Small clinical and research laboratories run ELISA and clinical chemistry tests in 96-well microplates. By hand, one technician spends most of a day dosing, incubating, washing and reading. These laboratories need a bench-top automatic pipetting analyzer that does the whole run unattended under a PC's control. It must notice an empty vessel, and dosing must use no throwaway parts.

Untrained hands load it. Opening it must stop all motion, whatever opens must stay where it is put, and nothing sharp may sink when the power fails. Spills of buffer and reagent are routine.

The maker is a small metalworking instrument shop. Tooling for the whole product may cost EUR 25,000, and two fitters assemble it at a bench.

| Need | Target or limit |
|---|---|
| Yearly volume | 400 |
| Factory cost | under EUR 5,000 |
| Width; depth over all fittings, hoses off | 1,000 mm; 600 mm |
| Height shut; opened, under a wall cupboard | 500 mm; 700 mm |
| Mass, lifted by two people | 40 kg |
| Microplate | ANSI/SLAS, 127.76 x 85.48 x 14.35 mm, wells at 9 mm pitch |
| Samples | at least 80 tubes of 12 x 75 mm |
| Reagents | at least 24 bottles, 22 mm across, 50 mm tall |
| Load of each set of vessels | 1.5 kg |
| Dose | 5 µl to 1.5 ml, with no reagent reaching valves or pumps |
| Incubation | 37 °C |
| Liquid left in a well after washing | at most 5 µl |
| Reading | at least 6 wavelengths, 340 to 700 nm |
| Supply | 100 to 250 V, at most 160 W |
| Electrical safety | IEC 61010-1 |

The designer's answer:

Sizes are in mm: x from the left side, y from the front edge, z from 6 above the bench.

## What moves: the needle or the vessels

**1. The needle keeps to one line; the vessels come to it.** A needle moving in x, y and z over a fixed deck would save depth, but it would work in front of any fixed guard. The plate must travel to the washer and reader anyway. So the needle moves only in x and z, at y 210, behind a fixed smoked shield at y 172. Two racks and the plate move in y. A 194 long rack with 190 of travel takes 384 of depth, which the 600 limit allows.

**2. Side by side.** From the left stand the syringes, the reagent rack (27 places), the sample rack (8 x 12 = 96) and the plate housing. Standing tubes reach z 171 and pass under the shield's edge at 186. The raised needle's tip is at 200.

**3. The hood hinges behind the fascia.** A lid hinged at the rear would stand about 950 high when open. With the pivot at y 203, z 403, the handle rises to 619 above the bench. The hood asks 2.1 kg x 9.81 x 0.17 m = 3.5 N m; two friction pivots hold 4.6 when new, so it stays where it is left until they wear. A 20 N magnetic catch holds it shut.

## Two slides, used eight times

**4. Belts for distance, screws for dosing.** At 200 mm/s a 2 mm lead screw would turn at 6,000 rpm, too fast for a stepper. On a belt of 40 mm per turn, one step of 0.2 mm would move 8.3 µl in the large syringe. So there are two standard units:

- Belt slide, four times: two 12 mm rods, milled end blocks and carriage, PTFE-lined bushes, NEMA 17 motor. The rods under racks and plate are stainless because of spills.
- Screw slide, four times: Tr8 x 2 motor screw, size 12 ball rail, milled angle. It serves both syringes, the plate's sideways shift and the wash head, and holds without power.

Repeating two units serves the cost aim.

| Axis | Needs | Has |
|---|---|---|
| Rack, 2.5 kg moving | 5 N friction + 5 N to reach 200 mm/s in 0.1 s | 26 N |
| Traverse, 1.3 kg | 5.1 N friction + 5.2 N to reach 400 mm/s in 0.1 s | 26 N |
| Probe lift | 4.3 N spring - 1.6 N weight = 2.7 N | 14 N |
| Large syringe at 2 bar | 41.6 mm² x 0.2 = 8.3 N, plus tip friction | 120 N |
| Filter wheel | 1.6 mN m to reach 300 rpm in 0.5 s | 8 mN m |

The plate feed carries less than a rack. The plate shift and wash head move under 1 kg.

**5. Traverse stiffness.** The rods span 526. The head's 12.8 N, taken at the column's middle, 52 ahead of them, pushes each rod sideways with 12.8 x 52 / 60 = 11.1 N. Taken as simply supported, they let the tip swing 1.2 at mid-span; bush play of 0.09 adds 0.3. A 0.8 nozzle in a 6.6 well has 2.9 to spare.

## Dosing without throwaway tips

**6. Two syringes.** One 1.5 ml syringe of 60 stroke moves 0.25 µl a step, a twentieth of the smallest dose. A 50 µl and a 2.5 ml syringe share the line instead. The small one gives 5 µl in 6 mm, or 600 steps.

**7. A rinsed steel needle.** It stands in an acetal block, which insulates it, so it can sense liquid by capacitance. It rinses in a narrow well that spills into a drain. A three-turn holding coil brings the line to an estimated 2.2 ml, so a 1.5 ml dose stays short of valve and syringes, provided an air gap leads it: without one, mid-stream liquid runs twice as far.

**8. A spring carries the needle, and a brake holds it.** A spring of 0.027 N/mm, 54 long when free, is stretched to 98 at the top and 212 at the bottom: 1.2 to 4.3 N. It balances the 1.6 N probe with the tip at z 185. Alone it would let a fully raised needle settle there from z 200, and would lift a lowered one. So the lift motor has a brake, closed by a spring and opened by the drives' 24 V only while they are enabled. Its 0.2 N m on the pulley's radius of 6.4 holds 31 N, against 2.7 at most. It is 30 long, which makes the head plate 30 wider, and together they add 0.14 kg to the traverse.

## One plate path for heat, wash and light

**9. Incubation at the far end of the feed.** A separate chamber would need a transfer device. Here the heated nest parks under a heated roof, 2.6 above the plate. A phenolic riser keeps the nest's heat out of the slide.

**10. Washing eight wells at once.** Eight filling and eight suction needles hang on two sprung guide screws. The suction tips meet the well floors 2.2 before the stroke ends, and the springs take up the rest. Their 6° mitre leaves an opening of 0.13: 0.126 x 34.2 mm² = 4.3 µl.

**11. Four light channels.** Eight would need 10 mm collector lenses at 9 pitch, which don't fit. Four at 18 pitch do, and the plate steps sideways by 9. The four legs of a light guide carry a halogen lamp's light from an eight-place filter wheel. Foam dams keep the lamp's cooling air off the plate.

## What 400 a year and EUR 25,000 allow

**12. No moulded housing.** Tools for panels half a metre long would eat the budget. Covers are bent 2 mm aluminium; the sides are routed 10 mm ABS. In steel of the same thickness, the base and top cover alone would add about 9 kg and break the mass limit. Only two small covers, over reader and probe, are moulded.

**Making**

- 2 mm metal sheet: mostly 5052 aluminium, laser-cut and bent on an inside radius of 2 (16 at the plate housing's left corner), with reliefs where bends meet; mostly powder coated.
- Beam, column, carriages, optics wall and bars: milled 6061, optical pieces anodised black.
- Brackets, uprights and fins: sawn bar or angle, drilled in jigs. Screw frames have rail seat and motor face milled in one set-up, so that screw and rail run parallel.
- Needles: cut from 316 tube. Hub, socket, wash cup, lamp barrel and filter wheel: turned.
- Hood: 4 mm acrylic, laser-cut and bent hot, bonded to an aluminium rail. Sample rack: laser-cut acrylic. Reagent rack: milled HDPE, with one pin in a slot because it grows 0.4 more than its carrier over 20 K.
- Moulded ABS covers: 1° draft, and at least 3° at window edges where the mould halves meet.
- Bought: motors, rods, rails, belts, syringes, valves, pumps, lamp, lenses, filters, fibres, heaters, 24 V supply.

**Wiring and hoses**

Ten drives share two equal driver boards, which stand with the main board and supply in a rear bay behind a bulkhead. The head's cords and tube roll as a flat cable on a radius of 80, the plate's on 30. The hood has two reed switches, each with its own magnet in the handle. The drivers' enable line runs through the first. That alone would leave pumps, fan and valves live, so the second holds in a relay on each of the three boards; when it opens, they cut the 24 V to drives, brake, pumps, valves, fan and lamp. Only a service key with two poles bridges both. The hood's magnetic catch sits midway, 61 from the middle of each switch. Bonding leads join the main metal panels to earth. Wash, rinse and waste bottles stand outside, on rear ports.

**Assembly**

1. Fit feet and three belt slides to the base, then bottle well, posts and decks.
2. Add racks, plate shift and nest.
3. Build washer and reader on the optics wall and lower them in; bond the dams; fit the plate housing.
4. Fit syringes, bulkhead, then the beam with its head.
5. Fit pumps, electronics and rear panel; connect.
6. Lower top cover, hood, shield and sides as one shell.

**Service**

The needle unscrews by hand. The shield comes off with four thumb screws, the washer cover with one. For cleaning, each rack carrier comes off with two screws; then two thumb screws free the rack deck.

## Check against the brief

| Target | Verdict |
|---|---|
| 400 a year | processes and two moulds suit it; not shown for two fitters, who have about 1.1 fitter-days a machine: assembly time to be worked out |
| Under EUR 5,000; tooling | not costed, which must be done before release; repeated slides, bent sheet and few moulds serve both |
| 1,000 wide, 600 deep | met: 864, and 525 from handle to rear ports |
| 500 shut, 700 open | met: 446 and 619 |
| 40 kg | met by estimate: 35 kg; to be weighed |
| Plate, 80 samples, 24 reagents | met: standard plate, 96 and 27 places |
| 1.5 kg a rack | drive met: about 10 N needed of 26; tilt under a one-sided load on the 8 wide fin to be tested |
| 5 µl to 1.5 ml | range met; accuracy, air gap and line volume to be tested |
| Empty vessel noticed | by the needle in the racks: to be tested; the priming bottle has no sensor in the model yet and needs one, as do the wash and rinse bottles, for which only a socket is drawn |
| 37 °C | to be tested |
| 5 µl left in a well | 4.3 µl calculated with every tip on its floor, but a tip 0.02 higher leaves 5; to be tested, with the spread of tips and floors measured, and the needles sprung singly if it is more |
| 6 wavelengths | 8 filter places, 340 to 700 nm; the halogen lamp's signal at 340 nm to be tested |
| 100 to 250 V, 160 W | voltage met by the bought supply; power to be measured: at its full 150 W the supply would need 94 % efficiency, so the loads that run together must be added up |
| Opening stops all motion | met by calculation: drives, pumps, valves and fan lose their 24 V, the wash and suction valves shut without it, and the brake holds the needle. Friction stops a rack within 2.5 x 0.2² / (2 x 5) = 0.01 m and the head within 1.3 x 0.4² / (2 x 5.1) = 0.02 m, or four times as far if the PTFE linings rub at 0.05 instead of 0.2; fan and filter wheel run down under their covers. To be tested, also that the catch's magnet can't close a hood switch |
| Hood stays where it is put | missed once the pivots wear: 4.6 N m estimated when new against 3.5, so losing a quarter of the friction lets it fall; the washers' friction to be tested |
| Nothing sharp sinks without power | met by calculation: the brake holds 31 N, and a fully raised needle pulls down with 1.6 - 1.2 = 0.4 N. One already on its way down at 200 mm/s runs on by 6 if the brake takes 0.03 s to close. The wash needles stay up by their screw's friction angle, 5.9° at a coefficient of 0.1, against a lead angle of 5.2°; to be tested |
| IEC 61010-1 | to be tested |
| Unattended run, spills, no throwaway parts | serial port, lipped slots, drip tray and rinsed needle drawn; a full run, leaks and carry-over to be tested |

Trade-offs I accept, except the worn pivots, the second hood switch and the lowered needle:

- Steps are counted without encoders, so a lost step shows only at the next homing.
- Either hood switch stops the drives, but only the second cuts pumps, valves, fan and lamp. If it sticks, opening leaves them live, so the first must be wired to cut them too.
- A needle that stops in a vessel stays there, and pushing the rack by hand would bend it. Once the hood is shut and power is back, the lift homes first. Until then untrained hands can reach it: a hood lock that waits for the raised needle must be drawn in.
- The friction pivots wear and must be reset; worn ones could drop the hood on someone's hands. Springs at the pivots must carry most of its weight; their torque over the swing and their room behind the fascia have to be worked out.
- The last plate row reaches the reader with 1.5 of feed travel left.
- Long bent sheets have their edges brushed by hand.

To the buyer: the model that follows doesn't yet have the springs at the hood's pivots, the hood lock, or the wiring by which the first hood switch too cuts pumps, valves, fan and lamp. They protect the people who load the machine, so they must be drawn in and tried before it is released.

design.py (build123d, millimetres) builds the pieces and their assembly, and ends with product, the parts list, where each made piece names the folder of its shop programs. Its other words: bodies: what moves as one, the first standing still; joins: how the copies of a body hold; joints: a tree, each at 0 in the pose drawn; stops: copies that meet at the end of a range; couples: gears, screws, belts and cables; springs: their two ends; cables: drawn only; order: each copy with the way it comes from, and how far; show: about six seconds of the product at work; yearly: how many are made in a year; spec: the ratings, loads, sizes and flows of such a product; drives: what moves each axis; tools: tool points with their payload. Part 1 of 6:

FILE: design.py
"""Bench-top pipetting analyzer: one probe, two racks, a heated microplate, two syringes"""
import math

from build123d import *


# ---------------------------------------------------------------- housing
WIDTH, DEPTH, HEIGHT = 864, 508, 440
RISE = 6  # all heights are counted from this far above the bench
SIDE_T, SIDE_FOOT, SIDE_EDGE = 10, 13, 2
SIDE_OUTLINE = [(0, SIDE_FOOT, 6), (DEPTH, SIDE_FOOT, 12), (DEPTH, HEIGHT, 6), (230, HEIGHT, 12), (130, 383, 40), (0, 170, 60)]
SIDE_SCREWS = [(18, 48), (478, 48), (478, 420)]  # y, z
SIDE_INSERT, INSERT_D, INSERT_L = (250, 420), 5, 6  # the front of the top cover is screwed to each side from within
VENT = (425, 466, 259, 362)  # y, z
LEFT, RIGHT = SIDE_T, WIDTH - SIDE_T
SHEET = 2  # thickness and inside bend radius of all covers
FOLD = 2 * SHEET  # from a flange's outer face to the end of its bend
BASE_Z, DECK_Z = 16, 80
FLOOR = BASE_Z + SHEET
RAIL_Y, BASE_BACK = 4, 502
FEET = [(x, y) for x in (34, WIDTH - 34) for y in (32, DEPTH - 32)]
BADGE_AT, BADGE_SIZE = (105, 48), (88, 37, 1)
FASCIA_Y, FASCIA_Z, NOSE_Z, ROOF_Z, ROOF_BACK, SLOPE = 173, 348, 403, 435, 506, 30
ROOF_Y = FASCIA_Y + (ROOF_Z - NOSE_Z) / math.tan(math.radians(SLOPE))
NOSE = Pos(0, FASCIA_Y, NOSE_Z) * Rot(SLOPE, 0, 0)  # y runs up the top cover's slope, z out of it
REAR_LOW = [(x, 38) for x in (70, 310, 554, 794)]  # x, z
REAR_HIGH = [(x, 416) for x in (70, 432, 794)]
HOOD_T, HOOD_GAP, HOOD_SEAM = 4, 1.5, 3
HOOD_Y, HOOD_BEND, HOOD_KNEE = 5, 168, 52
PIVOT, PIVOT_D, PIVOT_HUB, NECK_R, NECK_W, NECK_T, SPOKE = (26, -15), 6.2, 22, 33, 13, 3, (-5, 9)  # the hood's swan-neck arms turn behind the fascia
PIVOT_AT = (NOSE * Pos(0, *PIVOT)).position
NECK_X, NECK_GAP, NECK_STOP = LEFT + SHEET + 1, 6.7, 392.6
STRIP_Y, STRIP_Z, STRIP_LEG, SHIELD_T = FASCIA_Y + SHEET, (337, 364), 24, 3
SHIELD_X, SHIELD_Y = (LEFT + NECK_GAP, RIGHT - NECK_GAP), STRIP_Y - SHIELD_T
SHIELD_SCREWS = [(x, z) for x, low in ((SHIELD_X[0] + STRIP_LEG / 2, 282), (SHIELD_X[1] - STRIP_LEG / 2, 256)) for z in (low, 325)]
SHIELD_STUDS = [(x, 356) for x in (60, 308, 556, 804)]
HOOD_RAIL_Y, HOOD_RAIL_T = (-35, -10), 6  # along the top cover's slope
BOND_T, BOND_SPACER = 2, 6  # hood and rail grow apart by 0.4 at each end over 20 K, which shears so thick a bond by 20 % at most
BOND_SPACERS, HOOD_RAIL_Z = [(WIDTH / 2 + 185 * k, sum(HOOD_RAIL_Y) / 2) for k in range(-2, 3)], -HOOD_T - BOND_T
PAD_W, PAD_SCREWS = 24, [(16, -30), (16, -15)]  # from a hood arm's outer face, along the slope
FRICTION_T, DISC_SPRINGS, DISC_FREE, DISC_SET = 1, 4, 1, 0.8  # 590 N on two friction faces hold 2.3 N m a pivot; the hood's weight asks 3.5 of both
CATCH_X, CATCH_SIZE, CATCH_SCREWS, STRIKE_T = 441, (24, 8, 18), (-7, 7), 1  # behind the handle, midway between the hood's two switches, so that its magnet keeps clear of both; it holds 20 N, and the pivots' friction springs the hood back with 7 N
CATCH_Y = HOOD_Y + HOOD_T + STRIKE_T + CATCH_SIZE[1] / 2
HANDLE_L, HANDLE_S, HANDLE_R, HANDLE_Z, HANDLE_SCREWS = 140, 12, 2, 92, (-50, 50)
GRIP_L, GRIP_W, GRIP_DEPTH = 88, 7, 4  # for the fingertips, under the handle
MAGNET_X, MAGNET_D, MAGNET_T = -61, 8, 5
MAGNETS = [(s * MAGNET_X, -HANDLE_S / 2) for s in (1, -1)]
REEDS = [(WIDTH / 2 + u + 9, 72) for u, _ in MAGNETS]  # x, z: each magnet stands over one end of its reed switch
WALL_Y, SHELF_Y, SHELF_Z, LIP_Z, LIP_HOLE = 418, 280, 258, 237, (570, 248)
WALL_FEET, SILL_Z = [(x, 430) for x in (30, 200, 420, 560, 820)], 66
GROMMETS = [(236, 48), (373, 48), (500, 48), (735, 48), (540, 104), (725, 135), (725, 190), (645, 228)]  # x, z
GROMMET_D, UPRIGHT = 26, 16
BOX_X, PANEL_Y = (20, 180), 176
BOX_POSTS = [(x, y) for y in (PANEL_Y + SHEET + UPRIGHT / 2, 408) for x in (32, 168)]
SHELF_POST = (842, 296)
PANEL_SCREW_Z = (99, 229)
WELL_X, WELL_Y, WELL_SCREWS = (40, 158), 20, [(60, 160), (138, 160)]
BOTTLE_AT = (92, 95)
CLIP_AT = (141, 186)
COIL_X, COIL_Y, COIL_R, COIL_TURNS, COIL_PITCH = (60, 160), (362.2, 412.2), 20, 3, 1.7  # the probe line's holding coil lies on the syringe box, behind the beam
THUMB_POSTS, RACK_DECK_END = [(252, 409), (445, 409)], 484
HOUSING_X, HOUSING_Y, HOUSING_Z, HOUSING_R = (515, 852), 14, 165, 16
HOUSING_SCREW_X, HOUSING_SCREW_Z = (532, 823), 90
BAFFLE = (WALL_Y - SHELF_POST[1] - UPRIGHT / 2, 10, 21.5)  # foam shuts the light out between the plate housing and the right side
SMALL_ANGLE = (20, 4)
HOUSING_POSTS = [(x, 29) for x in HOUSING_SCREW_X]
DECK_POSTS, RACK_DECK_POSTS = [(532, 400), (823, 400), (24, 150)], [(200, 32), (358.5, 32)]
DECK_TIE, SHELF_TIE, ARM_TIES, TIE_SLOTS = (534, 215), (410, 366), (290, 340), (-10, 10)

# ---------------------------------------------------------------- belt slide, four times
ROD_D, ROD_X, ROD_Z = 12, 30, 20
ROD_GROUND = ROD_D - 0.02  # f7, as wrapped bushes to ISO 3547 close up when they are pressed in
SLIDE_W, BLOCK_L, BLOCK_H, BLOCK_SCREW_X = 84, 20, 33, 18
ROD_SEAT, ROD_LOCKS = 10, [(-ROD_X, -5), (ROD_X, -5)]
CAR_L, CAR_LOW, CAR_H, BUMPER = 70, 10, 41, 3
CAR_HOLES = [(x, y) for x in (-30, 30) for y in (-18, 18)]
FIN_X, FIN_SIZE = -18.5, (8, 64)  # a rack's fin, and so its slot in the deck, lies between belt and rod
FIN_HOLES, FIN_DOWELS, CARRIER_SCREWS = ([(FIN_X, -y), (FIN_X, y)] for y in (26, 18, 10))
BELT_Z, BELT_W, BELT_PITCH, PULLEY_TEETH = 26, 6, 2, 20
BELT_IN, BELT_OUT = 6.11, 6.74  # radii of the belt's land and back on a pulley
CLAMP_T, CLAMP_L, CLAMP_HOLES, KEY_HOLE, TOOTH_W, TOOTH_H = 4, 30, [(8.5, -12), (8.5, 12)], 7, 1.2, 0.8
ANGLE_T, ANGLE_H, ANGLE_FOOT = 5, 50, 30
MOTOR_FACE, IDLER_Y, IDLER_L = -14, -71, 10
IDLER_HEEL = -IDLER_L / 2 - ANGLE_T
MOTOR_FEET, IDLER_FEET = [(7, -12), (7, 12)], [(2, 0), (14, 0)]
SWITCH_X, SWITCH_PITCH, SWITCH_T, SWITCH_REACH = 27, 19, 7, 14
RACK_TRAVEL, PLATE_TRAVEL, PROBE_TRAVEL = 190, 250, 450
RACK_MOTOR, PLATE_MOTOR, PROBE_MOTOR = RACK_TRAVEL + 83, PLATE_TRAVEL + 119, PROBE_TRAVEL + 83
SLIDE_Y, REAGENT_X, SAMPLE_X, FEED_X = 95, 290, 427, 635
Y_SLIDES = [(REAGENT_X, RACK_TRAVEL, RACK_MOTOR), (SAMPLE_X, RACK_TRAVEL, RACK_MOTOR), (FEED_X, PLATE_TRAVEL, PLATE_MOTOR)]

# motors to NEMA 17, 14 and 8: side, length, screw pitch, screw, thread depth, pilot, pilot height, shaft, shaft length
NEMA17, NEMA17_SHORT = (42.3, 40, 31, 3, 4.5, 22, 2, 5, 24), (42.3, 34, 31, 3, 4.5, 22, 2, 8, 0)
NEMA14, NEMA8 = (35, 34, 26, 3, 4.5, 22, 2, 5, 22), (20, 28, 16, 2, 2.5, 15, 1.5, 4, 15)
# miniature ball rails: rail width, height, hole pitch, sink; carriage height, width, length, hole pitch along, across, thread depth
RAIL12, RAIL9 = (12, 8, 25, 4.5, 13, 27, 34.7, 15, 20, 3.5), (9, 6.5, 20, 3.5, 10, 20, 28.9, 10, 15, 3)

# ---------------------------------------------------------------- screw slide, four times
FRAME_W, SCREW_Z, LEAD = 46, 25, 2
NUT_HOME, NUT_BLOCK, NUT_TOP, NUT_CIRCLE = 22.5, (28, 24), 37, 16
STOP_L, STOP_W, RAIL_OVER = 20, 26, 35
SYRINGE_STROKE, SHORT_STROKE, WASH_STROKE = 60, 30, 20
FRAME_STOCK, FRAME_WALL = {SYRINGE_STROKE: (120, 60), SHORT_STROKE: (100, 50), WASH_STROKE: (80, 50)}, 6  # legs and wall of the angle that each frame is milled from
MOTOR_STEP, RIDGE_W, RIDGE_Y = 2, 3, 22

# ---------------------------------------------------------------- gantry
PROBE_X, PROBE_Y, PROBE_TIP = 549, 210, 170
PROBE_HOME, PROBE_UP, PROBE_DOWN = 225, 30, 84
BEAM_X, BEAM_Y, BEAM_Z, BEAM_T, ROD_MID = (62, 724), 311, (260, 416), 6, 372
BEAM_FEET_X, BEAM_FOOT_L, BEAM_FOOT_HOLES, BEAM_SCREW_Z = (110, 700), 40, (-11, 11), 298
HEAD_X = PROBE_X - 67  # middle of the traverse carriage
COLUMN_X, COLUMN_Y, COLUMN_Z, COLUMN_T = 518, (214, 264), (205, 412), 6
HEAD_BACK_Z, COLUMN_SCREW_Z, HEAD_PLATE_SCREW_Z = (332, 420), (342, 364), (350, 400)
LIFT_Y, LIFT_MOTOR_Z, LIFT_IDLER_Z = 246, 392, 216
LIFT_RAIL_Y, LIFT_RAIL_L, LIFT_CAR_Z = 225, 140, 326  # the carriage runs 1 clear of the head plate
LIFT_RAIL_Z = LIFT_CAR_Z + (PROBE_UP - PROBE_DOWN) / 2
LIFT_STOPS = [LIFT_RAIL_Z + s * ((PROBE_UP + PROBE_DOWN + RAIL9[6]) / 2 + 2) for s in (-1, 1)]
LIFT_BELT_X = COLUMN_X + IDLER_L / 2
LIFT_FLAG, LIFT_SWITCH_Z = (533, 217.5), 392
HEAD_PLATE_X, HEAD_PLATE_Z, LEG_X = (435, 526), 281, 508
LIFT_BRAKE = (32, 30)  # diameter and length, on the back of the lift's motor
COVER_R, COVER_Z, COVER_BACK = 22, (283, 352), 258
PROBE_BLOCK_X, PROBE_BLOCK_Y, PROBE_BLOCK_Z = (COLUMN_X + RAIL9[4], 556), 201, (285, 345)
COVER_SCREWS, HEATER_AT = [(538.5, 208), (546, 228)], (548, 232)
HUB_Z, NEEDLE_D, NEEDLE_WALL, NEEDLE_TOP = 255, 1.6, 0.35, 340
NOZZLE_D, NOZZLE_WALL, NOZZLE_L, NOZZLE_OUT = 0.8, 0.15, 15, 10
FITTING_NOSE, GLAND_W = 8, 1.3
CABLE_ARM_SCREWS = (-8, 8)
SOCKET_SIZE, SOCKET_PILOT, SOCKET_SPOT, HUB_THREAD = (9, 15), (6, 3), (3.2, 0.8), 5  # the needle's hub screws into a socket that stays in the block
HUB_SEAT, HUB_KNURL = PROBE_BLOCK_Z[0] - HUB_Z, (7, 11)  # the shoulder that fixes the needle's height; the grip under it, across and long
HUB_L, HUB_BORE, HUB_RELIEF = HUB_SEAT + 12, (2.5, 26), (1.95, HUB_SEAT + 3.8, 2)
HUB_TAPER = [(1.5, 0), (2.1, HUB_SEAT - HUB_KNURL[1] - 1.4), (HUB_KNURL[0] / 2, HUB_SEAT - HUB_KNURL[1])]
HUB_SHANK = [(HUB_KNURL[0] / 2, HUB_SEAT), (2.98, HUB_SEAT), (2.98, HUB_SEAT + 2.8), (HUB_THREAD / 2, HUB_SEAT + 2.8), (HUB_THREAD / 2, HUB_L - 0.5), (HUB_THREAD / 2 - 0.5, HUB_L)]
SOCKET_SCREW_Z = PROBE_BLOCK_Z[0] + 8
# The lift spring pulls 1.2 N at the top and 4.3 N at the bottom, and carries the probe's 1.6 N with the tip at z 185; without power the lift motor's brake holds the needle at any height.
BALANCE_AT, BALANCE_D, BALANCE_WIRE, BALANCE_COILS, BALANCE_FREE = (543, 248), 9, 0.6, 70, 54
ANCHOR_Z, ANCHOR_D, ANCHOR_L = 290, 4, 14
BALANCE_Z = (ANCHOR_Z + ANCHOR_D / 2, HEAD_BACK_Z[1])
CORE_D, CORE_L, CORE_BORE, CORE_STUD = 14, 16, (6.1, 10), [(1.2, -7), (1.5, -6.7), (1.5, 0)]
CUP_X, CUP_D, CUP_H, CUP_MOUTH = 502, 24, 68, (19, 28)
CUP_WELL_X, CUP_WELL, CUP_FUNNEL, CUP_DRAIN_X, CUP_DRAIN, CUP_THREAD, CUP_PIN, DRAIN_L = 3.5, (5, 37), 10, -5.5, 4, (6, 8), (0, 7.5), 15
CUP_Z, CUP_FOOT_L, CUP_SCREWS, CUP_ADJUST = DECK_Z + SHEET, 60, [(0, -21), (0, 21)], 3
DRAIN_AT = (CUP_X + CUP_DRAIN_X, PROBE_Y)
OVER_CUP = CUP_X + CUP_WELL_X - PROBE_X
DRAFT, SHUT_OFF = 1, 3  # of a moulded wall; of a window's edge, where the mould's halves meet

# ---------------------------------------------------------------- racks
RACK_Y, FIN_H, CARRIER_T = 113, 26, 3
RACK_SLOT, LIP_W, LIP_T = (FIN_SIZE[0] + 3, RACK_TRAVEL + FIN_SIZE[1] + 6), 5, 3
RACK_SLOTS = [(x + FIN_X, SLIDE_Y + RACK_TRAVEL / 2) for x in (REAGENT_X, SAMPLE_X)]
RACK_PINS, PIN_H, PIN_PLAY, PIN_LEAD = {"Small rack pin": (4, (15, -66)), "Large rack pin": (6, (0, 59.5))}, 7, 0.3, 1.5  # unlike, so that a rack seats one way round only
RACK_Z = FLOOR + CAR_H + FIN_H + CARRIER_T
REAGENT_SIZE, REAGENT_FLOOR = (144, 194, 38), 4
PIN_SLOT = 1  # the reagent rack's small pin stands in a slot so much longer than wide, as the rack grows and shrinks more than its carrier
ROUND_PLACES = [(28 * i, -80 + 28 * k) for k in range(3) for i in range(-2, 3)]
SQUARE_PLACES = [(35 * (i - 1.5), 10 + 33 * k) for k in range(3) for i in range(4)]
SAMPLE_SIZE, SAMPLE_PITCH, SAMPLE_HOLE = (124, 186), (15, 14.5), 12.5  # for 12 x 75 tubes
SAMPLE_BASE_T, SAMPLE_PLATE_T, SAMPLE_GAP, SAMPLE_TUBE_H = 8, 3, 14, 41
SAMPLE_POSTS = [(x, y) for x in (-45, 45) for y in (-88, 88)]
TUBES = {"Yellow": [(1, 0), (2, 0), (6, 10), (6, 8), (6, 6)], "Red": [(1, 10), (4, 10), (5, 10), (1, 8), (4, 8), (5, 8), (1, 6), (4, 6), (5, 6)],
         "Blue": [(2, 10), (3, 10), (2, 8), (3, 8), (2, 6), (3, 6)]}  # cap: column, row

# ---------------------------------------------------------------- plate
PLATE_SIZE, WELL_PITCH = (85.48, 127.76, 14.35), 9  # ANSI/SLAS microplate
SHIFT_FACE = FEED_X - 45
PLATE_X, PLATE_Y = SHIFT_FACE + NUT_HOME, 94
SHIFT_Z = FLOOR + CAR_H + ANGLE_T
ARM_T, NEST_Z, NEST_T, NEST_POCKET, NEST_W, NEST_Y = 3, 137, 8, 3, 104, (-76.5, 70)
POCKET_SIZE, POCKET_LEAD, POCKET_RELIEF, LIGHT_HOLE = (PLATE_SIZE[0] + 0.6, PLATE_SIZE[1] + 0.6), 1.5, 7, 6.5
WELL_FLOOR = 3.5
RISER_H = NEST_Z - SHIFT_Z - NUT_TOP - ARM_T
RISER_W, RISER_L, NEST_SCREW_SEAT, CORD_CLIP_AT, CLIP_LOOP = 96, 12, 4.5, (-45, 3.5), (7, 2.6)
NEST_SCREWS = [(x, NEST_Y[0] + RISER_L / 2) for x in (-34, -12, 12, 34)]
TROUGH_W, TROUGH_H, TROUGH_EAR = 10.5, 11, 2
TROUGH_SCREWS = [(x, NEST_Y[0] + TROUGH_W / 2) for x in (-43, 43)]
DRIP_Y, DRIP_H, DRIP_FLOOR, DRIP_STAND, DRIP_SCREWS = (-64, 68), 6, 1.5, 8, [(-20, -50), (20, -50), (0, 29)]
MAST_Y, MAST_Z, MAST_TIE_Y, MAST_SCREW_Z = SLIDE_Y - FRAME_W / 2 - SHEET, 141, 84, (84, 96)
OPENING, FRAME_RIM = (118, 132), 5  # 16 for a finger at each long side of the plate
FRAME_EARS = [(x, y) for x in (-66, 66) for y in (-66, 66)]
LID_HANDLE_L, LID_HANDLE_H, LID_HANDLE_END, LID_HANDLE_R, LID_HANDLE_D = 66, 21, -6, 5, 3
PARKING_AT = (785, 91)
WASH_X, WASH_Y, READ_Y = PLATE_X + 25, 258, 293
WASH_SIZE, WASH_Z, WASH_SCREWS = (84, 24, 14), 176, [(-30, -7.5), (30, 7.5)]
FLOAT, SPRING_SEAT, SPRING_D, SPRING_WIRE, SPRING_FREE, SPRING_COILS, GUIDE_D = 4, 5, 5.3, 0.4, 13, 6, 4  # the wash head hangs on two springs, and its needles rest on the well floors with 4 N
FILL, SUCK, GALLERY_D = (-1.5, 4, 9, -9), (1.5, 10, 21, 9), 3.3  # y of the needle row, z of its gallery, needle length, x of its port
WASH_FACE_Z, WASH_NEEDLE_D, FILL_WALL, SUCK_WALL, SUCK_MITRE = 80, 1.2, 0.3, 0.2, 6
WASH_REACH = WASH_Z + SUCK[1] - GALLERY_D / 2 - SUCK[2] - (NEST_Z + NEST_T - NEST_POCKET + WELL_FLOOR)  # the part of the stroke that brings the suction needles to the well floors
OPTICS_X, OPTICS_T, OPTICS_Y, OPTICS_TOP = 749, 8, (200, 305), 200
OPTICS_FEET, LAMP_HOUSE_SCREWS, OPTICS_POST = (215, 290), (220, 256), (770, 290)
WHEEL_Y, WHEEL_Z, WHEEL_D, WHEEL_T, FILTER_R, INDEX_R = 238, 160, 64, 6, 23, 12
WHEEL_HUB, BARREL_D, BARREL_L, BARREL_BORE, BARREL_WINDOW, BARREL_SPIGOT = 12, 18, 39, 12.1, 10, [(6.6, -4), (6.98, -3.5), (6.98, 0)]
LAMP_D, LAMP_L, CONDENSER_T, HEAT_GLASS_T, BARREL_VENTS, BARREL_SLOT = 9, 23.5, 4, 2, (13, 21, 29), 10  # G4 halogen capsule
SOCKET_L, SOCKET_GRIP = 6, (16, 6)  # the lamp socket's spigot; the collar that sets its focus and that it is drawn by
WHEEL_BOX, WHEEL_BOX_T, WHEEL_BOX_SCREWS = 76, 20, 62
BAR_X, BAR_W, BAR_SCREWS, BAR_SCREW_Z, DETECTOR_Z, LENS_Z = 602, 22, (-5, 5), (128.5, 152), (121, 133.5), (144, 160)  # the nest's foil passes 3 over the detector bar
GROOVE_DEPTH, GROOVE_PLAY, GROOVE_R, GROOVE_LEAD = 2, 0.05, 2.8, 0.8  # the lens bar sits in a groove of the optics wall, which keeps it and the incubator roof level
LENS_HEAD_Z, FIBRE_Z, CHANNEL_LENS, BEAM_STOP, COLLECTOR = (162, 180), 176, (6, 3), 2.4, (10, 4)  # each fibre's end is imaged 6 above the well floor
FERRULE, FERRULE_SWING, FIBRE_R = (4, 16, 12, 8), (25, 25, 25, -25), 25  # a leg's ferrule: across, rise, reach, bend; each is swung aside to pass the next
DETECTOR_SEAT, DIODE_CELL = DETECTOR_Z[0] + 4, (11, 12.5, 2.5)
CHANNELS = [WASH_X + 2 * WELL_PITCH * (k - 1.5) for k in range(4)]
INCUBATOR_X, INCUBATOR_Y, INCUBATOR_Z = (563, 692), (281, 413), (NEST_Z + NEST_T + 1.5, LENS_HEAD_Z[0] - 1)
INCUBATOR_SCREWS, FOIL_T, FOIL_LEAD = [(WASH_X + u, READ_Y + v) for u in (-18, 18) for v in (-7, 7)], 0.4, (392, 152)
DAM_T, DAM_SQUEEZE, DAM_NOTCH, DAM_CORDS = 12, 1, (4, 6), {"filter wheel": 344, "lamp": 362}
READER_POST, BLACK_TOP, BLACK_X, BLACK_FRONT, BLACK_SEAM, WASHER_FOOT = (672, 296), 202, (586, 748), 232, 277, (670, 223)
WASHER_FLANGE = 130
READER_PLAN = [(BLACK_X[0], BLACK_SEAM, 0), (BLACK_X[1], BLACK_SEAM, 0), (BLACK_X[1], 288, 0), (712, 320, 5), (BLACK_X[0], 320, 5)]
LAMP_HOUSE_X, LAMP_HOUSE_Y = (748.5, 835), (196, 280)

# ---------------------------------------------------------------- diluter and wash fluids
SYRINGE_X, SYRINGE_Y, PLUNGER_Z, SYRINGE_DRAWN = (69, 131), 167, 108, 18
MANIFOLD_X, MANIFOLD_Y, MANIFOLD_Z, GALLERY_Z, FEED_Z, LOCK_Z = (60, 140), 158, (220, 241), 233, 226, 224
VALVE_X, VALVE_LEAD_Z, VALVE_PORTS, VALVE_SCREWS, MANIFOLD_SCREWS = 96, 196, 8, [(-9.5, -4.5), (9.5, 4.5)], [(79, 225), (121, 225)]
FEED_PORT, SYRINGE_NOSE, VALVE_SIZE, VALVE_SCREW_SEAT = VALVE_X + VALVE_PORTS, 8.5, (26, 15, 54), 5
PASSAGE_D, LONG_PASSAGE_D, PORT_DEPTH = 1.5, 2, 7  # a bubble fills so narrow a passage and is pushed out in priming
COMMON_LEAN = 35  # the valve's common passage slants to meet the large syringe's, so that no drill goes deeper than 14 diameters
SYRINGE_PORT, SYRINGE_SEAL = 9, 0.8  # a syringe's nose bears on a washer on its port's floor, and its shoulder stays clear
DILUTER_POSTS, DILUTER_POST_L, DILUTER_T = [(48, 214), (152, 214), (100, 73)], 55, 5
DILUTER_Y = PANEL_Y + SHEET + DILUTER_POST_L
EYE_T, EYE_PIN = 6, (4, 10)  # a plunger's eye floats 2 each way on a shoulder screw, and so follows its barrel
FINGER_L = DILUTER_Y - ANGLE_T - NUT_TOP - SYRINGE_Y - EYE_PIN[1] / 2
DILUTER_FACE_Z = PLUNGER_Z + SYRINGE_DRAWN + NUT_HOME
VALVE_BOX_X, VALVE_BOX_Y, VALVE_BOX_TOP = (728, 826), 290, 346
WASH_VALVES, VALVE_BOX_FEET = [(741, 282), (813, 282)], [(765, 330), (789, 330)]
SUCTION_VALVE, VALVE_PITCH, VALVE_BARBS, SELECTOR_BARBS, BARB_D = (690, 222), 44, (4, 22), (0, 14, 28), 4  # one size of barb, for hose of 3.2 bore
PUMPS, PUMP_FEET = [(700, 472), (770, 472)], (-18, 18)
FAN_AT, FAN_S, FAN_PITCH = (795, 122), 60, 50
PORTS = {"drain": (CUP_X, 62), **{name: (690 + 28 * k, 300) for k, name in enumerate(("waste", "pressure", "exhaust", "vacuum", "wash", "rinse"))}}
CAPSULES, CAPSULE_L, SENSOR_BARB = {"pressure": "Relief valve", "vacuum": "Vacuum filter"}, 22, 9

# ---------------------------------------------------------------- electrics
TRAY_X, TRAY_Y, TRAY_TOP, TRAY_FEET = (142, 522), 442, 256, [(190, 480), (332, 480), (460, 480)]  # all on the tray faces the rear panel
PCB_T, PCB_STAND = 1.6, 6
SUPPLY_AT, SUPPLY_HOLES = (232, 118), (117, 77)
MAIN_AT, MAIN_SIZE, AIR_SENSORS = (422, 204), (180, 100), [(42, 16), (42, 2)]
DRIVERS_AT, DRIVER_SIZE = [(232, 212), (422, 110)], (180, 80)
MOTOR_PLUGS = [(30 * k, 32) for k in range(-2, 3)]
SWITCH_PLUGS = [(30 * k, -33) for k in range(-2, 3)]
DRIVER_POWER, DRIVER_BUS = (-82, 0), (82, 0)
MAIN_LOADS = {name: (15 * k - 52.5, 42) for k, name in enumerate(("dome light", "diluter valve", "lamp", "fan", "wash valve", "rinse valve", "pressure pump", "vacuum pump", "suction valve"))}
MAIN_PLUGS = {"power": (-82, 15), "bus 1": (-82, -18), "bus 2": (82, -18), "serial": (82, 20), "roof": (-72, -42), "probe": (-55, -42), "hood": (-33, -42), "nest": (-10, -42), "detector": (17, -42), "bottles": (44, -42), "key": (65, -42)}
LEVEL_SIZE, LEVEL_AT, LEVEL_HOLES = (32, 56), (219, 315), [(0, -23), (5, 23)]
LEVEL_PLUG, LEVEL_HEATER, LEVEL_NEEDLE = (-8, 21.5), (9.5, 11), (-11, -19)
DETECTOR_SIZE, DETECTOR_X, DETECTOR_HOLES, DETECTOR_PLUG = (138, 18), 674, [(-54.5, 0), (56, 0)], (42, 0)
INLET_AT, SERIAL_AT, BOTTLE_SOCKET_AT, KEY_AT, EARTH_AT, BOND_AT = (110, 90), (620, 230), (660, 300), (625, 300), (85, 455), (55, 75)
JACK_POSTS, JACK_THREAD = [(SERIAL_AT[0] + u, SERIAL_AT[1]) for u in (-12.5, 12.5)], (2.84, 0.635)  # D-sub 9, 4-40 UNC
STAR_T, TAG_T, TAG_L, NUT_H = 0.5, 1, 14, 3.2
BASE_STUD, SILL_STUD, BOX_STUD, COVER_STUD = (125, 470), (125, 54), (385, 50), (452, 420)  # bond bulkhead, syringe box and top cover; the sheet is left bare round each
MAINS_TIE = (128, SUPPLY_AT[1] + 19)  # holds live, neutral and earth together just before their terminals

# ---------------------------------------------------------------- fasteners
PITCH = {2: 0.4, 3: 0.5, 4: 0.7, 5: 0.8, 6: 1, 8: 1.25}
CLEAR = {2: 2.4, 3: 3.4, 4: 4.5, 5: 5.5}
CORD, SQUEEZED = 1, 0.8  # of the O-rings
PORT_SEAT = (5 + 2.4 * CORD, SQUEEZED)  # for the O-ring under an M5 fitting
CLINCH = {3: (4.2, 6.3, 1.5), 4: (5.4, 7.9, 2), 6: (8.7, 11, 4)}  # shank, body, height
X, Y, Z = Vector(1, 0, 0), Vector(0, 1, 0), Vector(0, 0, 1)
ON_END = (Align.CENTER, Align.CENTER, Align.MIN)
CUT = Mode.SUBTRACT
HOLE_TABLE = []  # every hole that a piece's function makes, for the drilling programs


# ================================================================ sketches and features
def outline(corners):
    """A closed outline through (u, v) or (u, v, radius)."""
    points, edges, ends = [Vector(c[0], c[1]) for c in corners], [], []
    for k, b in enumerate(points):
        r = corners[k][2] if len(corners[k]) > 2 else 0
        u, v = (points[k - 1] - b).normalized(), (points[(k + 1) % len(points)] - b).normalized()
        half = math.radians(u.get_angle(v)) / 2
        ends.append((b + u * r / math.tan(half), b + v * r / math.tan(half)))
        if r:
            edges.append(Edge.make_three_point_arc(ends[-1][0], b + (u + v).normalized() * (r / math.sin(half) - r), ends[-1][1]))
    edges += [Edge.make_line(ends[k - 1][1], ends[k][0]) for k in range(len(ends)) if (ends[k - 1][1] - ends[k][0]).length > 1e-6]
    return Face(Wire(edges))


def oblong(u0, u1, v0, v1, r=0):
    return outline([(u0, v0, r), (u1, v0, r), (u1, v1, r), (u0, v1, r)])


def centred(w, h, r=0, at=(0, 0)):
    return oblong(at[0] - w / 2, at[0] + w / 2, at[1] - h / 2, at[1] + h / 2, r)


def disc(d, at=(0, 0)):
    return Pos(*at) * Face(Wire.make_circle(d / 2))


def bent(line, t=SHEET):
    """The section of a bent sheet that lies to the left of the line; a third number is that bend's inside radius."""
    points, near, far = [Vector(p[0], p[1]) for p in line], [], []
    ways = [(b - a).normalized() for a, b in zip(points, points[1:])]
    for k, p in enumerate(points):
        u, v = ways[max(k - 1, 0)], ways[min(k, len(ways) - 1)]
        q, turn, r = p + Z.cross(u + v) * t / (1 + u.dot(v)), u.cross(v).Z, line[k][2] if len(line[k]) > 2 else t
        radii = (0, 0) if abs(turn) < 1e-9 else (r + t, r) if turn > 0 else (r, r + t)
        near.append((p.X, p.Y, radii[0]))
        far.append((q.X, q.Y, radii[1]))
    return outline(near + far[::-1])


def prism(axis, start, end, *sketches, mode=Mode.ADD):
    """Extrudes sketches along an axis; they lie in (y, z), (x, z) or (x, y)."""
    plane = Plane.YZ.offset(start) if axis == X else Plane.XZ.offset(-start) if axis == Y else Plane.XY.offset(start)
    extrude([plane * s for s in sketches], amount=abs(end - start), dir=axis * math.copysign(1, end - start), mode=mode)


def drafted(start, end, sketch, mode=Mode.ADD, draft=DRAFT):
    """Extrudes a sketch from the parting plane at z = start; it shrinks by the mould's draft."""
    face = Plane.XY.offset(start) * sketch
    extrude(face if face.normal_at().Z * (end - start) > 0 else -face, amount=abs(end - start), taper=draft, mode=mode)


def turned(*profile, mode=Mode.ADD):
    """Revolves (radius, z) about the z axis."""
    revolve(Plane.XZ * outline(profile), Axis.Z, mode=mode)


def on(axis, level, points):
    """Points of a sketch on a face across that axis."""
    return [Vector(level, u, v) if axis == X else Vector(u, level, v) if axis == Y else Vector(u, v, level) for u, v in points]


def square(pitch, across=None, at=(0, 0)):
    return [(at[0] + u * pitch / 2, at[1] + v * (across or pitch) / 2) for u in (-1, 1) for v in (-1, 1)]


def holes(out, level, points, d, depth, blind=False, tap=False, ream=False, sink=0, bore=None, drilled=0):
    """Holes in the face at that level, which looks toward out. sink: a 90 degree countersink's diameter; bore: a counterbore's diameter and depth.
    A blind tapped hole is drilled three pitches deeper than its thread, or as deep as drilled; blind="flat" has a flat floor."""
    sink = sink or (d + 1 if ream else 0)
    core, deep = (d - PITCH[d], drilled or depth + 3 * PITCH[d]) if tap and blind else (d, depth)
    side = [(bore[0] / 2, 0), (bore[0] / 2, -bore[1]), (d / 2, -bore[1])] if bore else [(sink / 2, 0), (d / 2, (d - sink) / 2)] if sink else [(d / 2, 0)]
    side += [(d / 2, -depth)] + ([(core / 2, -depth), (core / 2, -deep)] if core < d else [])
    tool = Solid.revolve(Plane.XZ * outline([(0, 0), *side, (0, -deep - (0.3 * core if blind is True else 0))]), 360, Axis.Z)
    places = on(Vector(*map(abs, out)), level, points)
    add([Plane(p, z_dir=out) * tool for p in places], mode=CUT)
    HOLE_TABLE.extend(dict(at=tuple(p), out=tuple(out), d=d, depth=depth, deep=deep, blind=blind, tap=tap, ream=ream, sink=sink, bore=bore) for p in places)


def slant_hole(at, out, d, depth):
    """A blind hole whose axis, out, leans to the face that it enters."""
    add(Plane(at, z_dir=out) * Solid.revolve(Plane.XZ * outline([(0, d), (d / 2, d), (d / 2, -depth), (0, -depth - 0.3 * d)]), 360, Axis.Z), mode=CUT)
    HOLE_TABLE.append(dict(at=tuple(at), out=tuple(out), d=d, depth=depth, deep=depth, blind=True, tap=False, ream=False, sink=0, bore=None))


def shifted(points, u, v):
    return [(a + u, b + v) for a, b in points]


def block_screws(travel):
    """Where the two end blocks of a belt slide are screwed down."""
    reach = CAR_L / 2 + BUMPER + BLOCK_L / 2
    return [(x, y) for y in (-reach, travel + reach) for x in (-BLOCK_SCREW_X, BLOCK_SCREW_X)]


def frame_screws(stroke):
    """Where a screw slide is screwed down."""
    return [(18, 15), (-18, stroke + 45)]


def rail_screws(rail, length):
    count = int((length - 10) // rail[2]) + 1
    return [(0, rail[2] * (k - (count - 1) / 2)) for k in range(count)]


def seat_screws(stroke):
    """Where a screw slide's rail is screwed down; the carriage never uncovers the middle of a short one."""
    rail = stroke + RAIL_OVER
    return shifted(rail_screws(RAIL12, rail), 0, ANGLE_T + rail / 2)[::2 if stroke == SHORT_STROKE else 1]


def stop_screws(stroke):
    return [(s * SWITCH_PITCH / 2, stroke + 2 * NUT_HOME - ANGLE_T + SWITCH_REACH) for s in (-1, 1)]


def board_screws(size, at=(0, 0)):
    return square(size[0] - 10, size[1] - 10, at)


def on_beam(points):
    """A belt slide's (x, y) as (x, z) on the beam."""
    return [(HEAD_X - PROBE_X + PROBE_HOME + v, ROD_MID - u) for u, v in points]


def both_ends(points):
    """Places on the hood's rail, from the outer faces of its two arms."""
    return [(x, y) for u, y in points for x in (NECK_X + u, WIDTH - NECK_X - u)]


WELLS = [(WELL_PITCH * (i - 3.5), WELL_PITCH * (k - 5.5)) for i in range(8) for k in range(12)]
NUT_BLOCK_HOLES = square(RAIL12[8], RAIL12[7])
BEAM_FOOT_Y = BEAM_Y + BEAM_T + 19
BOARD_POSTS = board_screws(MAIN_SIZE, MAIN_AT) + [p for at in DRIVERS_AT for p in board_screws(DRIVER_SIZE, at)]
BOARD_RESTS = [p for at in (MAIN_AT, *DRIVERS_AT) for p in shifted([(15, -22), (15, 22)], *at)]
DILUTER_SCREWS = [(x + u, DILUTER_FACE_Z - v) for x in SYRINGE_X for u, v in [(-a, b) for a, b in frame_screws(SYRINGE_STROKE)]]
WASH_FRAME_SCREWS = [(WASH_Y - u, WASH_FACE_Z + v) for u, v in frame_screws(WASH_STROKE)]
BAR_HOLES = [(READ_Y + u, z) for u in BAR_SCREWS for z in BAR_SCREW_Z]
LIGHTS = [(x, READ_Y) for x in CHANNELS]
FERRULES = [Pos(*p, FIBRE_Z) * Rot(0, 0, swing) for p, swing in zip(LIGHTS, FERRULE_SWING)]


# ================================================================ housing
def side_panel(inner, outer, vent):
    out = X * math.copysign(1, outer - inner)
    with BuildPart() as side:
        prism(X, inner, outer, outline(SIDE_OUTLINE))
        fillet([e for face in side.faces().filter_by(Axis.X) for e in face.edges()], SIDE_EDGE)
        holes(out, outer, SIDE_SCREWS, CLEAR[4], SIDE_T, sink=9)
        holes(-out, inner, [SIDE_INSERT], INSERT_D, INSERT_L + 1.5, blind="flat")
        prism(X, inner, inner + 5 * out.X, disc(13, (PIVOT_AT.Y, PIVOT_AT.Z)), mode=CUT)  # for the nut of the hood's pivot
        if vent:
            prism(X, outer, outer - SHEET, oblong(*VENT, 3.5), mode=CUT)
            prism(X, inner, outer, oblong(VENT[0] + 4, VENT[1] - 4, VENT[2] + 4, VENT[3] - 4, 3.5), mode=CUT)
    return side.part


def make_left_side():
    return side_panel(LEFT, 0, vent=False)


def make_right_side():
    return side_panel(RIGHT, WIDTH, vent=True)


def make_vent_grille():
    w, h = VENT[1] - VENT[0] - 0.4, VENT[3] - VENT[2] - 0.4
    with BuildPart() as grille:
        prism(Z, 0, SHEET, centred(w, h, 3.5))
        prism(Z, 0, SHEET, *[centred(w - 10, 8, 3, (0, 13.5 * k)) for k in range(-3, 4)], mode=CUT)
    return grille.part


def make_badge():
    with BuildPart() as badge:
        with BuildSketch():
            Ellipse(BADGE_SIZE[0] / 2, BADGE_SIZE[1] / 2)
        extrude(amount=BADGE_SIZE[2])
    return badge.part


def make_base():
    front = RAIL_Y + SHEET
    with BuildPart() as base:
        prism(Y, front + FOLD + 1, BASE_BACK - FOLD - 1, bent([(LEFT, 66), (LEFT, BASE_Z), (RIGHT, BASE_Z), (RIGHT, 66)]))
        prism(X, LEFT + FOLD + 1, RIGHT - FOLD - 1, bent([(front, 40), (front, BASE_Z), (BASE_BACK, BASE_Z), (BASE_BACK, 50)]))
        for out, level in ((-X, LEFT), (X, RIGHT)):
            holes(out, level, SIDE_SCREWS[:2], CLINCH[4][0], SHEET)
        holes(Y, BASE_BACK, REAR_LOW, CLINCH[4][0], SHEET)
        holes(Z, FLOOR, FEET + TRAY_FEET, CLINCH[4][0], SHEET)
        holes(Z, FLOOR, [EARTH_AT, BASE_STUD], 4, SHEET)  # left bare round the earth studs
        slides = [p for x, travel, _ in Y_SLIDES for p in shifted(block_screws(travel) + shifted(IDLER_FEET, 0, IDLER_Y), x, SLIDE_Y)]
        pumps = [(x + u, y) for x, y in PUMPS for u in PUMP_FEET]
        optics = [(OPTICS_X + OPTICS_T / 2, y) for y in OPTICS_FEET] + [OPTICS_POST]
        holes(Z, FLOOR, slides + pumps + optics + WALL_FEET + BOX_POSTS + [SHELF_POST] + WELL_SCREWS + THUMB_POSTS + HOUSING_POSTS + DECK_POSTS + RACK_DECK_POSTS, CLEAR[4], SHEET)
        holes(Z, FLOOR, [p for x, *_ in Y_SLIDES for p in shifted(CLAMP_HOLES, x, SLIDE_Y)], KEY_HOLE, SHEET)  # reach the belt clamps' screws
        tension = [p for x, _, motor in Y_SLIDES for p in shifted(MOTOR_FEET, x, SLIDE_Y + motor)]
        prism(Z, BASE_Z, FLOOR, *[centred(CLEAR[4], 9, CLEAR[4] / 2, p) for p in tension], mode=CUT)
    return base.part


def make_deck():
    low = DECK_Z - SHEET
    with BuildPart() as deck:
        prism(X, LEFT + 0.3, RIGHT - 0.3, bent([(WALL_Y - 0.5, DECK_Z), (RAIL_Y, DECK_Z), (RAIL_Y, BASE_Z)]))
        prism(Z, low, DECK_Z, outline([(0, PANEL_Y - 0.5), (WELL_X[0], PANEL_Y - 0.5, 2), (WELL_X[0], WELL_Y, 4), (WELL_X[1], WELL_Y, 4), (WELL_X[1], PANEL_Y - 0.5, 2),
                                       (BOX_X[1] + 0.5, PANEL_Y - 0.5, 1), (BOX_X[1] + 0.5, WELL_Y, 2), (RACK_DECK_END, WELL_Y, 2), (RACK_DECK_END, DEPTH), (0, DEPTH)]), mode=CUT)
        prism(Z, low, DECK_Z, *[centred(2.5, 5, 1, (DECK_TIE[0] + u, DECK_TIE[1])) for u in TIE_SLOTS], mode=CUT)
        prism(Z, low, DECK_Z, outline([(548, 58, 6), (696, 58, 6), (696, 196, 4), (758, 196, 2), (758, 309, 2), (696, 309, 4), (696, 380, 6), (548, 380, 6)]), centred(UPRIGHT + 1, UPRIGHT + 1, 0.5, SHELF_POST), mode=CUT)
        holes(Z, DECK_Z, HOUSING_POSTS + DECK_POSTS + [OPTICS_POST], CLEAR[4], SHEET)
        prism(Z, low, DECK_Z, centred(12.5, 12.5 + 2 * CUP_ADJUST, 6.25, DRAIN_AT), mode=CUT)  # for the wash cup's drain
        holes(Z, DECK_Z, shifted(CUP_SCREWS, CUP_X, PROBE_Y), CLINCH[3][0], SHEET)
        holes(Z, DECK_Z, [(CATCH_X + u, CATCH_Y) for u in CATCH_SCREWS], CLEAR[3], SHEET)
    return deck.part


def make_rack_deck():  # lies on two studs under two thumb screws, and lifts out once the dowelled carriers are off
    low = DECK_Z - SHEET
    with BuildPart() as deck:
        prism(Z, low, DECK_Z, oblong(BOX_X[1] + 1, RACK_DECK_END - 0.5, WELL_Y + 0.5, WALL_Y - 0.5, 2))
        prism(Z, low, DECK_Z, *[centred(*RACK_SLOT, 2, p) for p in RACK_SLOTS], mode=CUT)
        holes(Z, DECK_Z, THUMB_POSTS + RACK_DECK_POSTS, CLEAR[4], SHEET)
    return deck.part


def make_slot_lip():  # bonded all round a slot, it keeps spills on the deck
    w, length = RACK_SLOT
    with BuildPart() as lip:
        prism(Z, 0, LIP_T, centred(w + 2 * LIP_W, length + 2 * LIP_W, 2 + LIP_W))
        prism(Z, 0, LIP_T, centred(w, length, 2), mode=CUT)
    return lip.part


def make_bottle_well():
    top = DECK_Z - SHEET - 0.3
    with BuildPart() as well:
        prism(Y, WELL_Y + SHEET + 1, PANEL_Y - 0.5, bent([(WELL_X[0] - SHEET, top), (WELL_X[0] - SHEET, FLOOR), (WELL_X[1] + SHEET, FLOOR), (WELL_X[1] + SHEET, top)]))
        prism(X, WELL_X[0] + SHEET + 1, WELL_X[1] - SHEET - 1, bent([(WELL_Y - SHEET, top), (WELL_Y - SHEET, FLOOR), (WELL_Y + 10, FLOOR)]))
        holes(-Z, FLOOR, WELL_SCREWS, CLINCH[4][0], SHEET)
    return well.part

def make_bulkhead():
    back = WALL_Y + SHEET
    with BuildPart() as wall:
        prism(X, BOX_X[1] + 0.5, RIGHT - 2.5, bent([(438, FLOOR + SHEET), (back, FLOOR + SHEET), (back, SHELF_Z), (SHELF_Y, SHELF_Z), (SHELF_Y, LIP_Z)]))
        prism(X, LEFT + FOLD + 1, BOX_X[1] + 0.5, bent([(438, FLOOR + SHEET), (back, FLOOR + SHEET), (back, SILL_Z)]))  # with this sill it spans the floor from side to side
        prism(Z, FLOOR, FLOOR + 2 * FOLD, oblong(RIGHT - 6, RIGHT, WALL_Y, 450), mode=CUT)
        holes(-Z, FLOOR, WALL_FEET, CLINCH[4][0], SHEET)
        holes(Z, SHELF_Z, [(BEAM_FEET_X[1] + u, BEAM_FOOT_Y) for u in BEAM_FOOT_HOLES] + VALVE_BOX_FEET, CLINCH[4][0], SHEET)
        holes(Z, SHELF_Z, [SHELF_POST], CLEAR[4], SHEET)
        holes(-Y, SHELF_Y, [LIP_HOLE], 4, SHEET)
        holes(Y, back, GROMMETS, GROMMET_D, SHEET)
        holes(Y, back, [SILL_STUD], 4, SHEET)  # left bare round the earth stud
        holes(Y, back, [FAN_AT], FAN_S - 4, SHEET)
        holes(Y, back, square(FAN_PITCH, at=FAN_AT), CLINCH[3][0], SHEET)
        prism(Z, SHELF_Z - SHEET, SHELF_Z, *[centred(5, 2.5, 1, (SHELF_TIE[0], SHELF_TIE[1] + u)) for u in TIE_SLOTS], mode=CUT)
        prism(Y, WALL_Y, 450, centred(16, 2 * BELT_Z + 22, 3, (FEED_X, FLOOR)), mode=CUT)  # comes down over the plate's belt
    return wall.part


def make_upright():
    length = SHELF_Z - SHEET - FLOOR
    with BuildPart() as post:
        Box(UPRIGHT, UPRIGHT, length, align=ON_END)
        holes(Z, length, [(0, 0)], 4, 11, blind=True, tap=True)
        holes(-Z, 0, [(0, 0)], 4, 11, blind=True, tap=True)
        holes(-Y, -UPRIGHT / 2, [(0, z - FLOOR) for z in PANEL_SCREW_Z], 4, UPRIGHT, tap=True)
    return post.part


def make_syringe_box():
    with BuildPart() as box:
        prism(Y, PANEL_Y + SHEET, WALL_Y, bent([(BOX_X[1], FLOOR + 1), (BOX_X[1], SHELF_Z), (BOX_X[0], SHELF_Z)]))
        holes(Z, SHELF_Z, BOX_POSTS, CLEAR[4], SHEET)
        holes(X, BOX_X[1], [BOX_STUD], 4, SHEET)  # left bare round the earth stud
        holes(Z, SHELF_Z, [(BEAM_FEET_X[0] + u, BEAM_FOOT_Y) for u in BEAM_FOOT_HOLES], CLINCH[4][0], SHEET)
    return box.part


def make_syringe_panel():
    back, top = PANEL_Y + SHEET, PLUNGER_Z + SYRINGE_DRAWN
    with BuildPart() as panel:
        prism(Y, PANEL_Y, back, oblong(*BOX_X, FLOOR + 1, SHELF_Z, 2))
        prism(Y, PANEL_Y, back, *[oblong(x - 3, x + 3, top - SYRINGE_STROKE - 6, top + 6, 1.5) for x in SYRINGE_X], mode=CUT)
        holes(-Y, PANEL_Y, [(x, z) for x, _ in BOX_POSTS[:2] for z in PANEL_SCREW_Z] + DILUTER_POSTS, CLEAR[4], SHEET)
        holes(-Y, PANEL_Y, MANIFOLD_SCREWS, CLEAR[3], SHEET)
        holes(-Y, PANEL_Y, [(VALVE_X, VALVE_LEAD_Z)], 8, SHEET)  # for the valve's lead
    return panel.part


def make_plate_housing():
    (x0, x1), low, back = HOUSING_X, HOUSING_Z - SHEET, WALL_Y - 0.5
    big = HOUSING_R + SHEET
    with BuildPart() as housing:
        prism(Y, HOUSING_Y + FOLD - 0.3, back, bent([(x1, DECK_Z), (x1, HOUSING_Z), (x0, HOUSING_Z, HOUSING_R), (x0, DECK_Z)]))
        prism(Y, SHELF_POST[1] - 12, back, oblong(x1 - FOLD - 16, x1, DECK_Z, HOUSING_Z), mode=CUT)  # passes the upright
        prism(Z, low, HOUSING_Z, oblong(x0 + big, x1 - FOLD, HOUSING_Y, HOUSING_Y + FOLD + 2, 0.9), mode=CUT)  # bend reliefs
        prism(X, x0 + big + 2, x1 - FOLD - 2, bent([(HOUSING_Y + 10, HOUSING_Z), (HOUSING_Y, HOUSING_Z), (HOUSING_Y, DECK_Z)]))
        prism(Y, HOUSING_Y, HOUSING_Y + SHEET, outline([(x0, DECK_Z), (x1, DECK_Z), (x1, HOUSING_Z - 6), (x0 + big, HOUSING_Z - 6), (x0 + big, low), (x0, low, HOUSING_R)]))
        holes(-Y, HOUSING_Y, [(x, HOUSING_SCREW_Z) for x in HOUSING_SCREW_X], CLEAR[4], SHEET)
        prism(Z, low, HOUSING_Z, centred(*OPENING, 4, (PLATE_X, PLATE_Y)), centred(74, 8, 4, (PLATE_X, PROBE_Y)), mode=CUT)
        prism(Z, low, HOUSING_Z, outline([(591, 234.5, 2), (747, 234.5, 1), (747, 198.5, 1), (832, 198.5, 2), (832, 277.5, 2), (744, 277.5, 1), (744, 284, 2), (716, 305, 2), (591, 305, 2)]), mode=CUT)
        holes(Z, HOUSING_Z, shifted(FRAME_EARS, PLATE_X, PLATE_Y) + [WASHER_FOOT], CLINCH[3][0], SHEET)
    return housing.part


def make_housing_bracket():
    leg, wall = SMALL_ANGLE
    with BuildPart() as bracket:
        prism(X, -8, 8, outline([(0, 0), (leg, 0), (leg, wall), (wall, wall), (wall, leg), (0, leg)]))
        holes(-Y, 0, [(0, HOUSING_SCREW_Z - DECK_Z)], 4, wall, tap=True)
        holes(Z, wall, [(0, HOUSING_POSTS[0][1] - HOUSING_Y - SHEET)], CLEAR[4], wall)
    return bracket.part


def flange_room(start, end):
    """What two side flanges take from a cover's face, with their bend reliefs."""
    return [oblong(x - FOLD, x + FOLD, start, end) for x in (LEFT, RIGHT)] + [centred(2 * FOLD + 4, SHEET, 0.9, (x, y)) for x in (LEFT, RIGHT) for y in (start - 1, end + 1)]


def make_top_cover():
    y0, y1, u0, u1 = 236, ROOF_BACK - 12, PIVOT[0] - 14, PIVOT[0] + 14
    with BuildPart() as ears:  # carry the hood's pivots, and are left bare under the friction washers
        prism(Y, u0, u1, bent([(RIGHT, PIVOT[1] - 11), (RIGHT, 0), (LEFT, 0), (LEFT, PIVOT[1] - 11)]))
        for out, level in ((-X, LEFT), (X, RIGHT)):
            holes(out, level, [PIVOT], CLINCH[6][0], SHEET)
    with BuildPart() as reliefs:
        prism(Z, -SHEET, 0, *flange_room(u0, u1))
    with BuildPart() as cover:
        prism(X, LEFT + 0.3, RIGHT - 0.3, bent([(ROOF_BACK, 406), (ROOF_BACK, ROOF_Z), (ROOF_Y, ROOF_Z), (FASCIA_Y, NOSE_Z), (FASCIA_Y, FASCIA_Z)]))
        prism(Z, ROOF_Z - SHEET, ROOF_Z, *flange_room(y0, y1), mode=CUT)
        prism(Y, y0, y1, bent([(RIGHT, 410), (RIGHT, ROOF_Z), (LEFT, ROOF_Z), (LEFT, 410)]))
        add(NOSE * reliefs.part, mode=CUT)
        add(NOSE * ears.part)
        prism(Y, FASCIA_Y, FASCIA_Y + SHEET, *[oblong(x - NECK_GAP, x + NECK_GAP, FASCIA_Z, NECK_STOP) for x in (LEFT, RIGHT)], mode=CUT)  # passes the hood's arms and stops them
        for out, level in ((-X, LEFT), (X, RIGHT)):
            holes(out, level, SIDE_SCREWS[2:], CLINCH[4][0], SHEET)
            holes(out, level, [SIDE_INSERT], CLEAR[4], SHEET)
        holes(Y, ROOF_BACK, REAR_HIGH, CLEAR[4], SHEET)
        holes(-X, LEFT, [COVER_STUD], 4, SHEET)  # left bare round the earth stud
        holes(-Y, FASCIA_Y, SHIELD_STUDS, 3, SHEET)
    return cover.part


def make_rear_panel():
    back = BASE_BACK + SHEET
    with BuildPart() as panel:
        prism(Y, BASE_BACK, back, oblong(LEFT + 0.5, RIGHT - 0.5, FLOOR, ROOF_Z - FOLD, 2))
        holes(Y, back, REAR_LOW, CLEAR[4], SHEET)
        holes(Y, back, REAR_HIGH, CLINCH[4][0], SHEET)
        holes(Y, back, [BOND_AT], 4, SHEET)  # left bare round the earth stud
        holes(Y, back, PORTS.values(), 8.4, SHEET)
        holes(Y, back, [SUCTION_VALVE, *shifted([SUCTION_VALVE], 0, VALVE_PITCH)], CLEAR[4], SHEET)
        holes(Y, back, [BOTTLE_SOCKET_AT, KEY_AT], 12.2, SHEET)
        holes(Y, back, JACK_POSTS, 3.1, SHEET)
        prism(Y, BASE_BACK, back, centred(27.5, 47.5, 1, INLET_AT), centred(19.8, 11.2, 1, SERIAL_AT), mode=CUT)  # IEC 60320 C14 module, D-sub 9 mounted from outside
        prism(Y, BASE_BACK, back, *[centred(5, 70, 2.5, (220 + 15 * k, 310)) for k in range(22)], mode=CUT)
    return panel.part


def make_shield_strip():  # a leg at each end carries the shield
    (x0, x1), (z0, z1), (left, right) = SHIELD_X, STRIP_Z, [z - 10 for _, z in SHIELD_SCREWS[::2]]
    with BuildPart() as strip:
        prism(Y, STRIP_Y, STRIP_Y + SHEET, outline([(x0, z1, 1), (x0, left, 2), (x0 + STRIP_LEG, left, 2), (x0 + STRIP_LEG, z0, 2), (x1 - STRIP_LEG, z0, 2), (x1 - STRIP_LEG, right, 2), (x1, right, 2), (x1, z1, 1)]))
        holes(-Y, STRIP_Y, SHIELD_STUDS, CLEAR[3], SHEET)
        holes(-Y, STRIP_Y, SHIELD_SCREWS, CLINCH[3][0], SHEET)
    return strip.part


def make_shield():  # comes off to the front after four thumb screws, and bares the probe, the lamp house and the plate housing; its holes let it grow with heat
    (x0, x1), top, step, high = SHIELD_X, STRIP_Z[0], BOX_X[1] + 2, SHELF_Z + 3
    with BuildPart() as shield:
        prism(Y, SHIELD_Y, STRIP_Y, outline([(x0, top, 2), (x0, high, 2), (24, high), (24, high + 8, 3), (48, high + 8, 3), (48, high), (step, high, 5), (step, 186, 6), (603, 186, 6), (603, 216, 6), (x1, 216, 3), (x1, top, 2)]))
        holes(-Y, SHIELD_Y, SHIELD_SCREWS, 5, SHIELD_T)
    return shield.part


def make_hood():
    top, knee = ((NOSE * Pos(0, -u, 0)).position for u in (HOOD_SEAM, HOOD_KNEE))
    with BuildPart() as hood:
        prism(X, LEFT + HOOD_GAP, RIGHT - HOOD_GAP, bent([(top.Y, top.Z), (knee.Y, knee.Z, 16), (HOOD_Y, HOOD_BEND, 10), (HOOD_Y, DECK_Z)], HOOD_T))
        holes(-Y, HOOD_Y, [(WIDTH / 2 + u, HANDLE_Z) for u in HANDLE_SCREWS], CLEAR[3], HOOD_T)
    return hood.part


def make_hood_rail():  # spreads the pivots' torque along the hood's whole top edge
    with BuildPart() as rail:
        prism(X, NECK_X, WIDTH - NECK_X, oblong(*HOOD_RAIL_Y, HOOD_RAIL_Z - HOOD_RAIL_T, HOOD_RAIL_Z))
        holes(Z, HOOD_RAIL_Z, both_ends(PAD_SCREWS), 4, HOOD_RAIL_T, tap=True)
    return rail.part


def make_left_hood_arm():  # its hub is left bare
    rim, top = NECK_R + NECK_W, HOOD_RAIL_Z - HOOD_RAIL_T - PIVOT[1]
    with BuildPart() as arm:
        prism(X, 0, NECK_T, disc(2 * rim))
        prism(X, 0, NECK_T, disc(2 * NECK_R), oblong(SPOKE[1], rim, -rim, rim), oblong(-rim, rim, top - 3 * NECK_T, rim), mode=CUT)
        prism(X, 0, NECK_T, disc(PIVOT_HUB), oblong(*SPOKE, -NECK_R - NECK_W / 2, 0))
        prism(Y, *[y - PIVOT[0] for y in HOOD_RAIL_Y], bent([(PAD_W, top), (0, top), (0, -14)], NECK_T))
        holes(X, NECK_T, [(0, 0)], PIVOT_D, NECK_T)
        holes(Z, top, shifted(PAD_SCREWS, 0, -PIVOT[0]), CLEAR[4], NECK_T)
    return arm.part


def make_right_hood_arm():
    with BuildPart() as arm:
        add(make_left_hood_arm())
        mirror(about=Plane.YZ, mode=Mode.REPLACE)
    return arm.part


def make_pivot_plate():  # its top edge lies under the cover, so that only the friction washers slip and nothing turns the screw
    top, low = -PIVOT[1] - SHEET - 0.2, -PIVOT_HUB / 2
    with BuildPart() as plate:
        prism(X, 0, SHEET, outline([(-16, top, 1), (-16, low, 8), (16, low, 8), (16, top, 1)]))
        holes(X, SHEET, [(0, 0)], PIVOT_D, SHEET)
    return plate.part
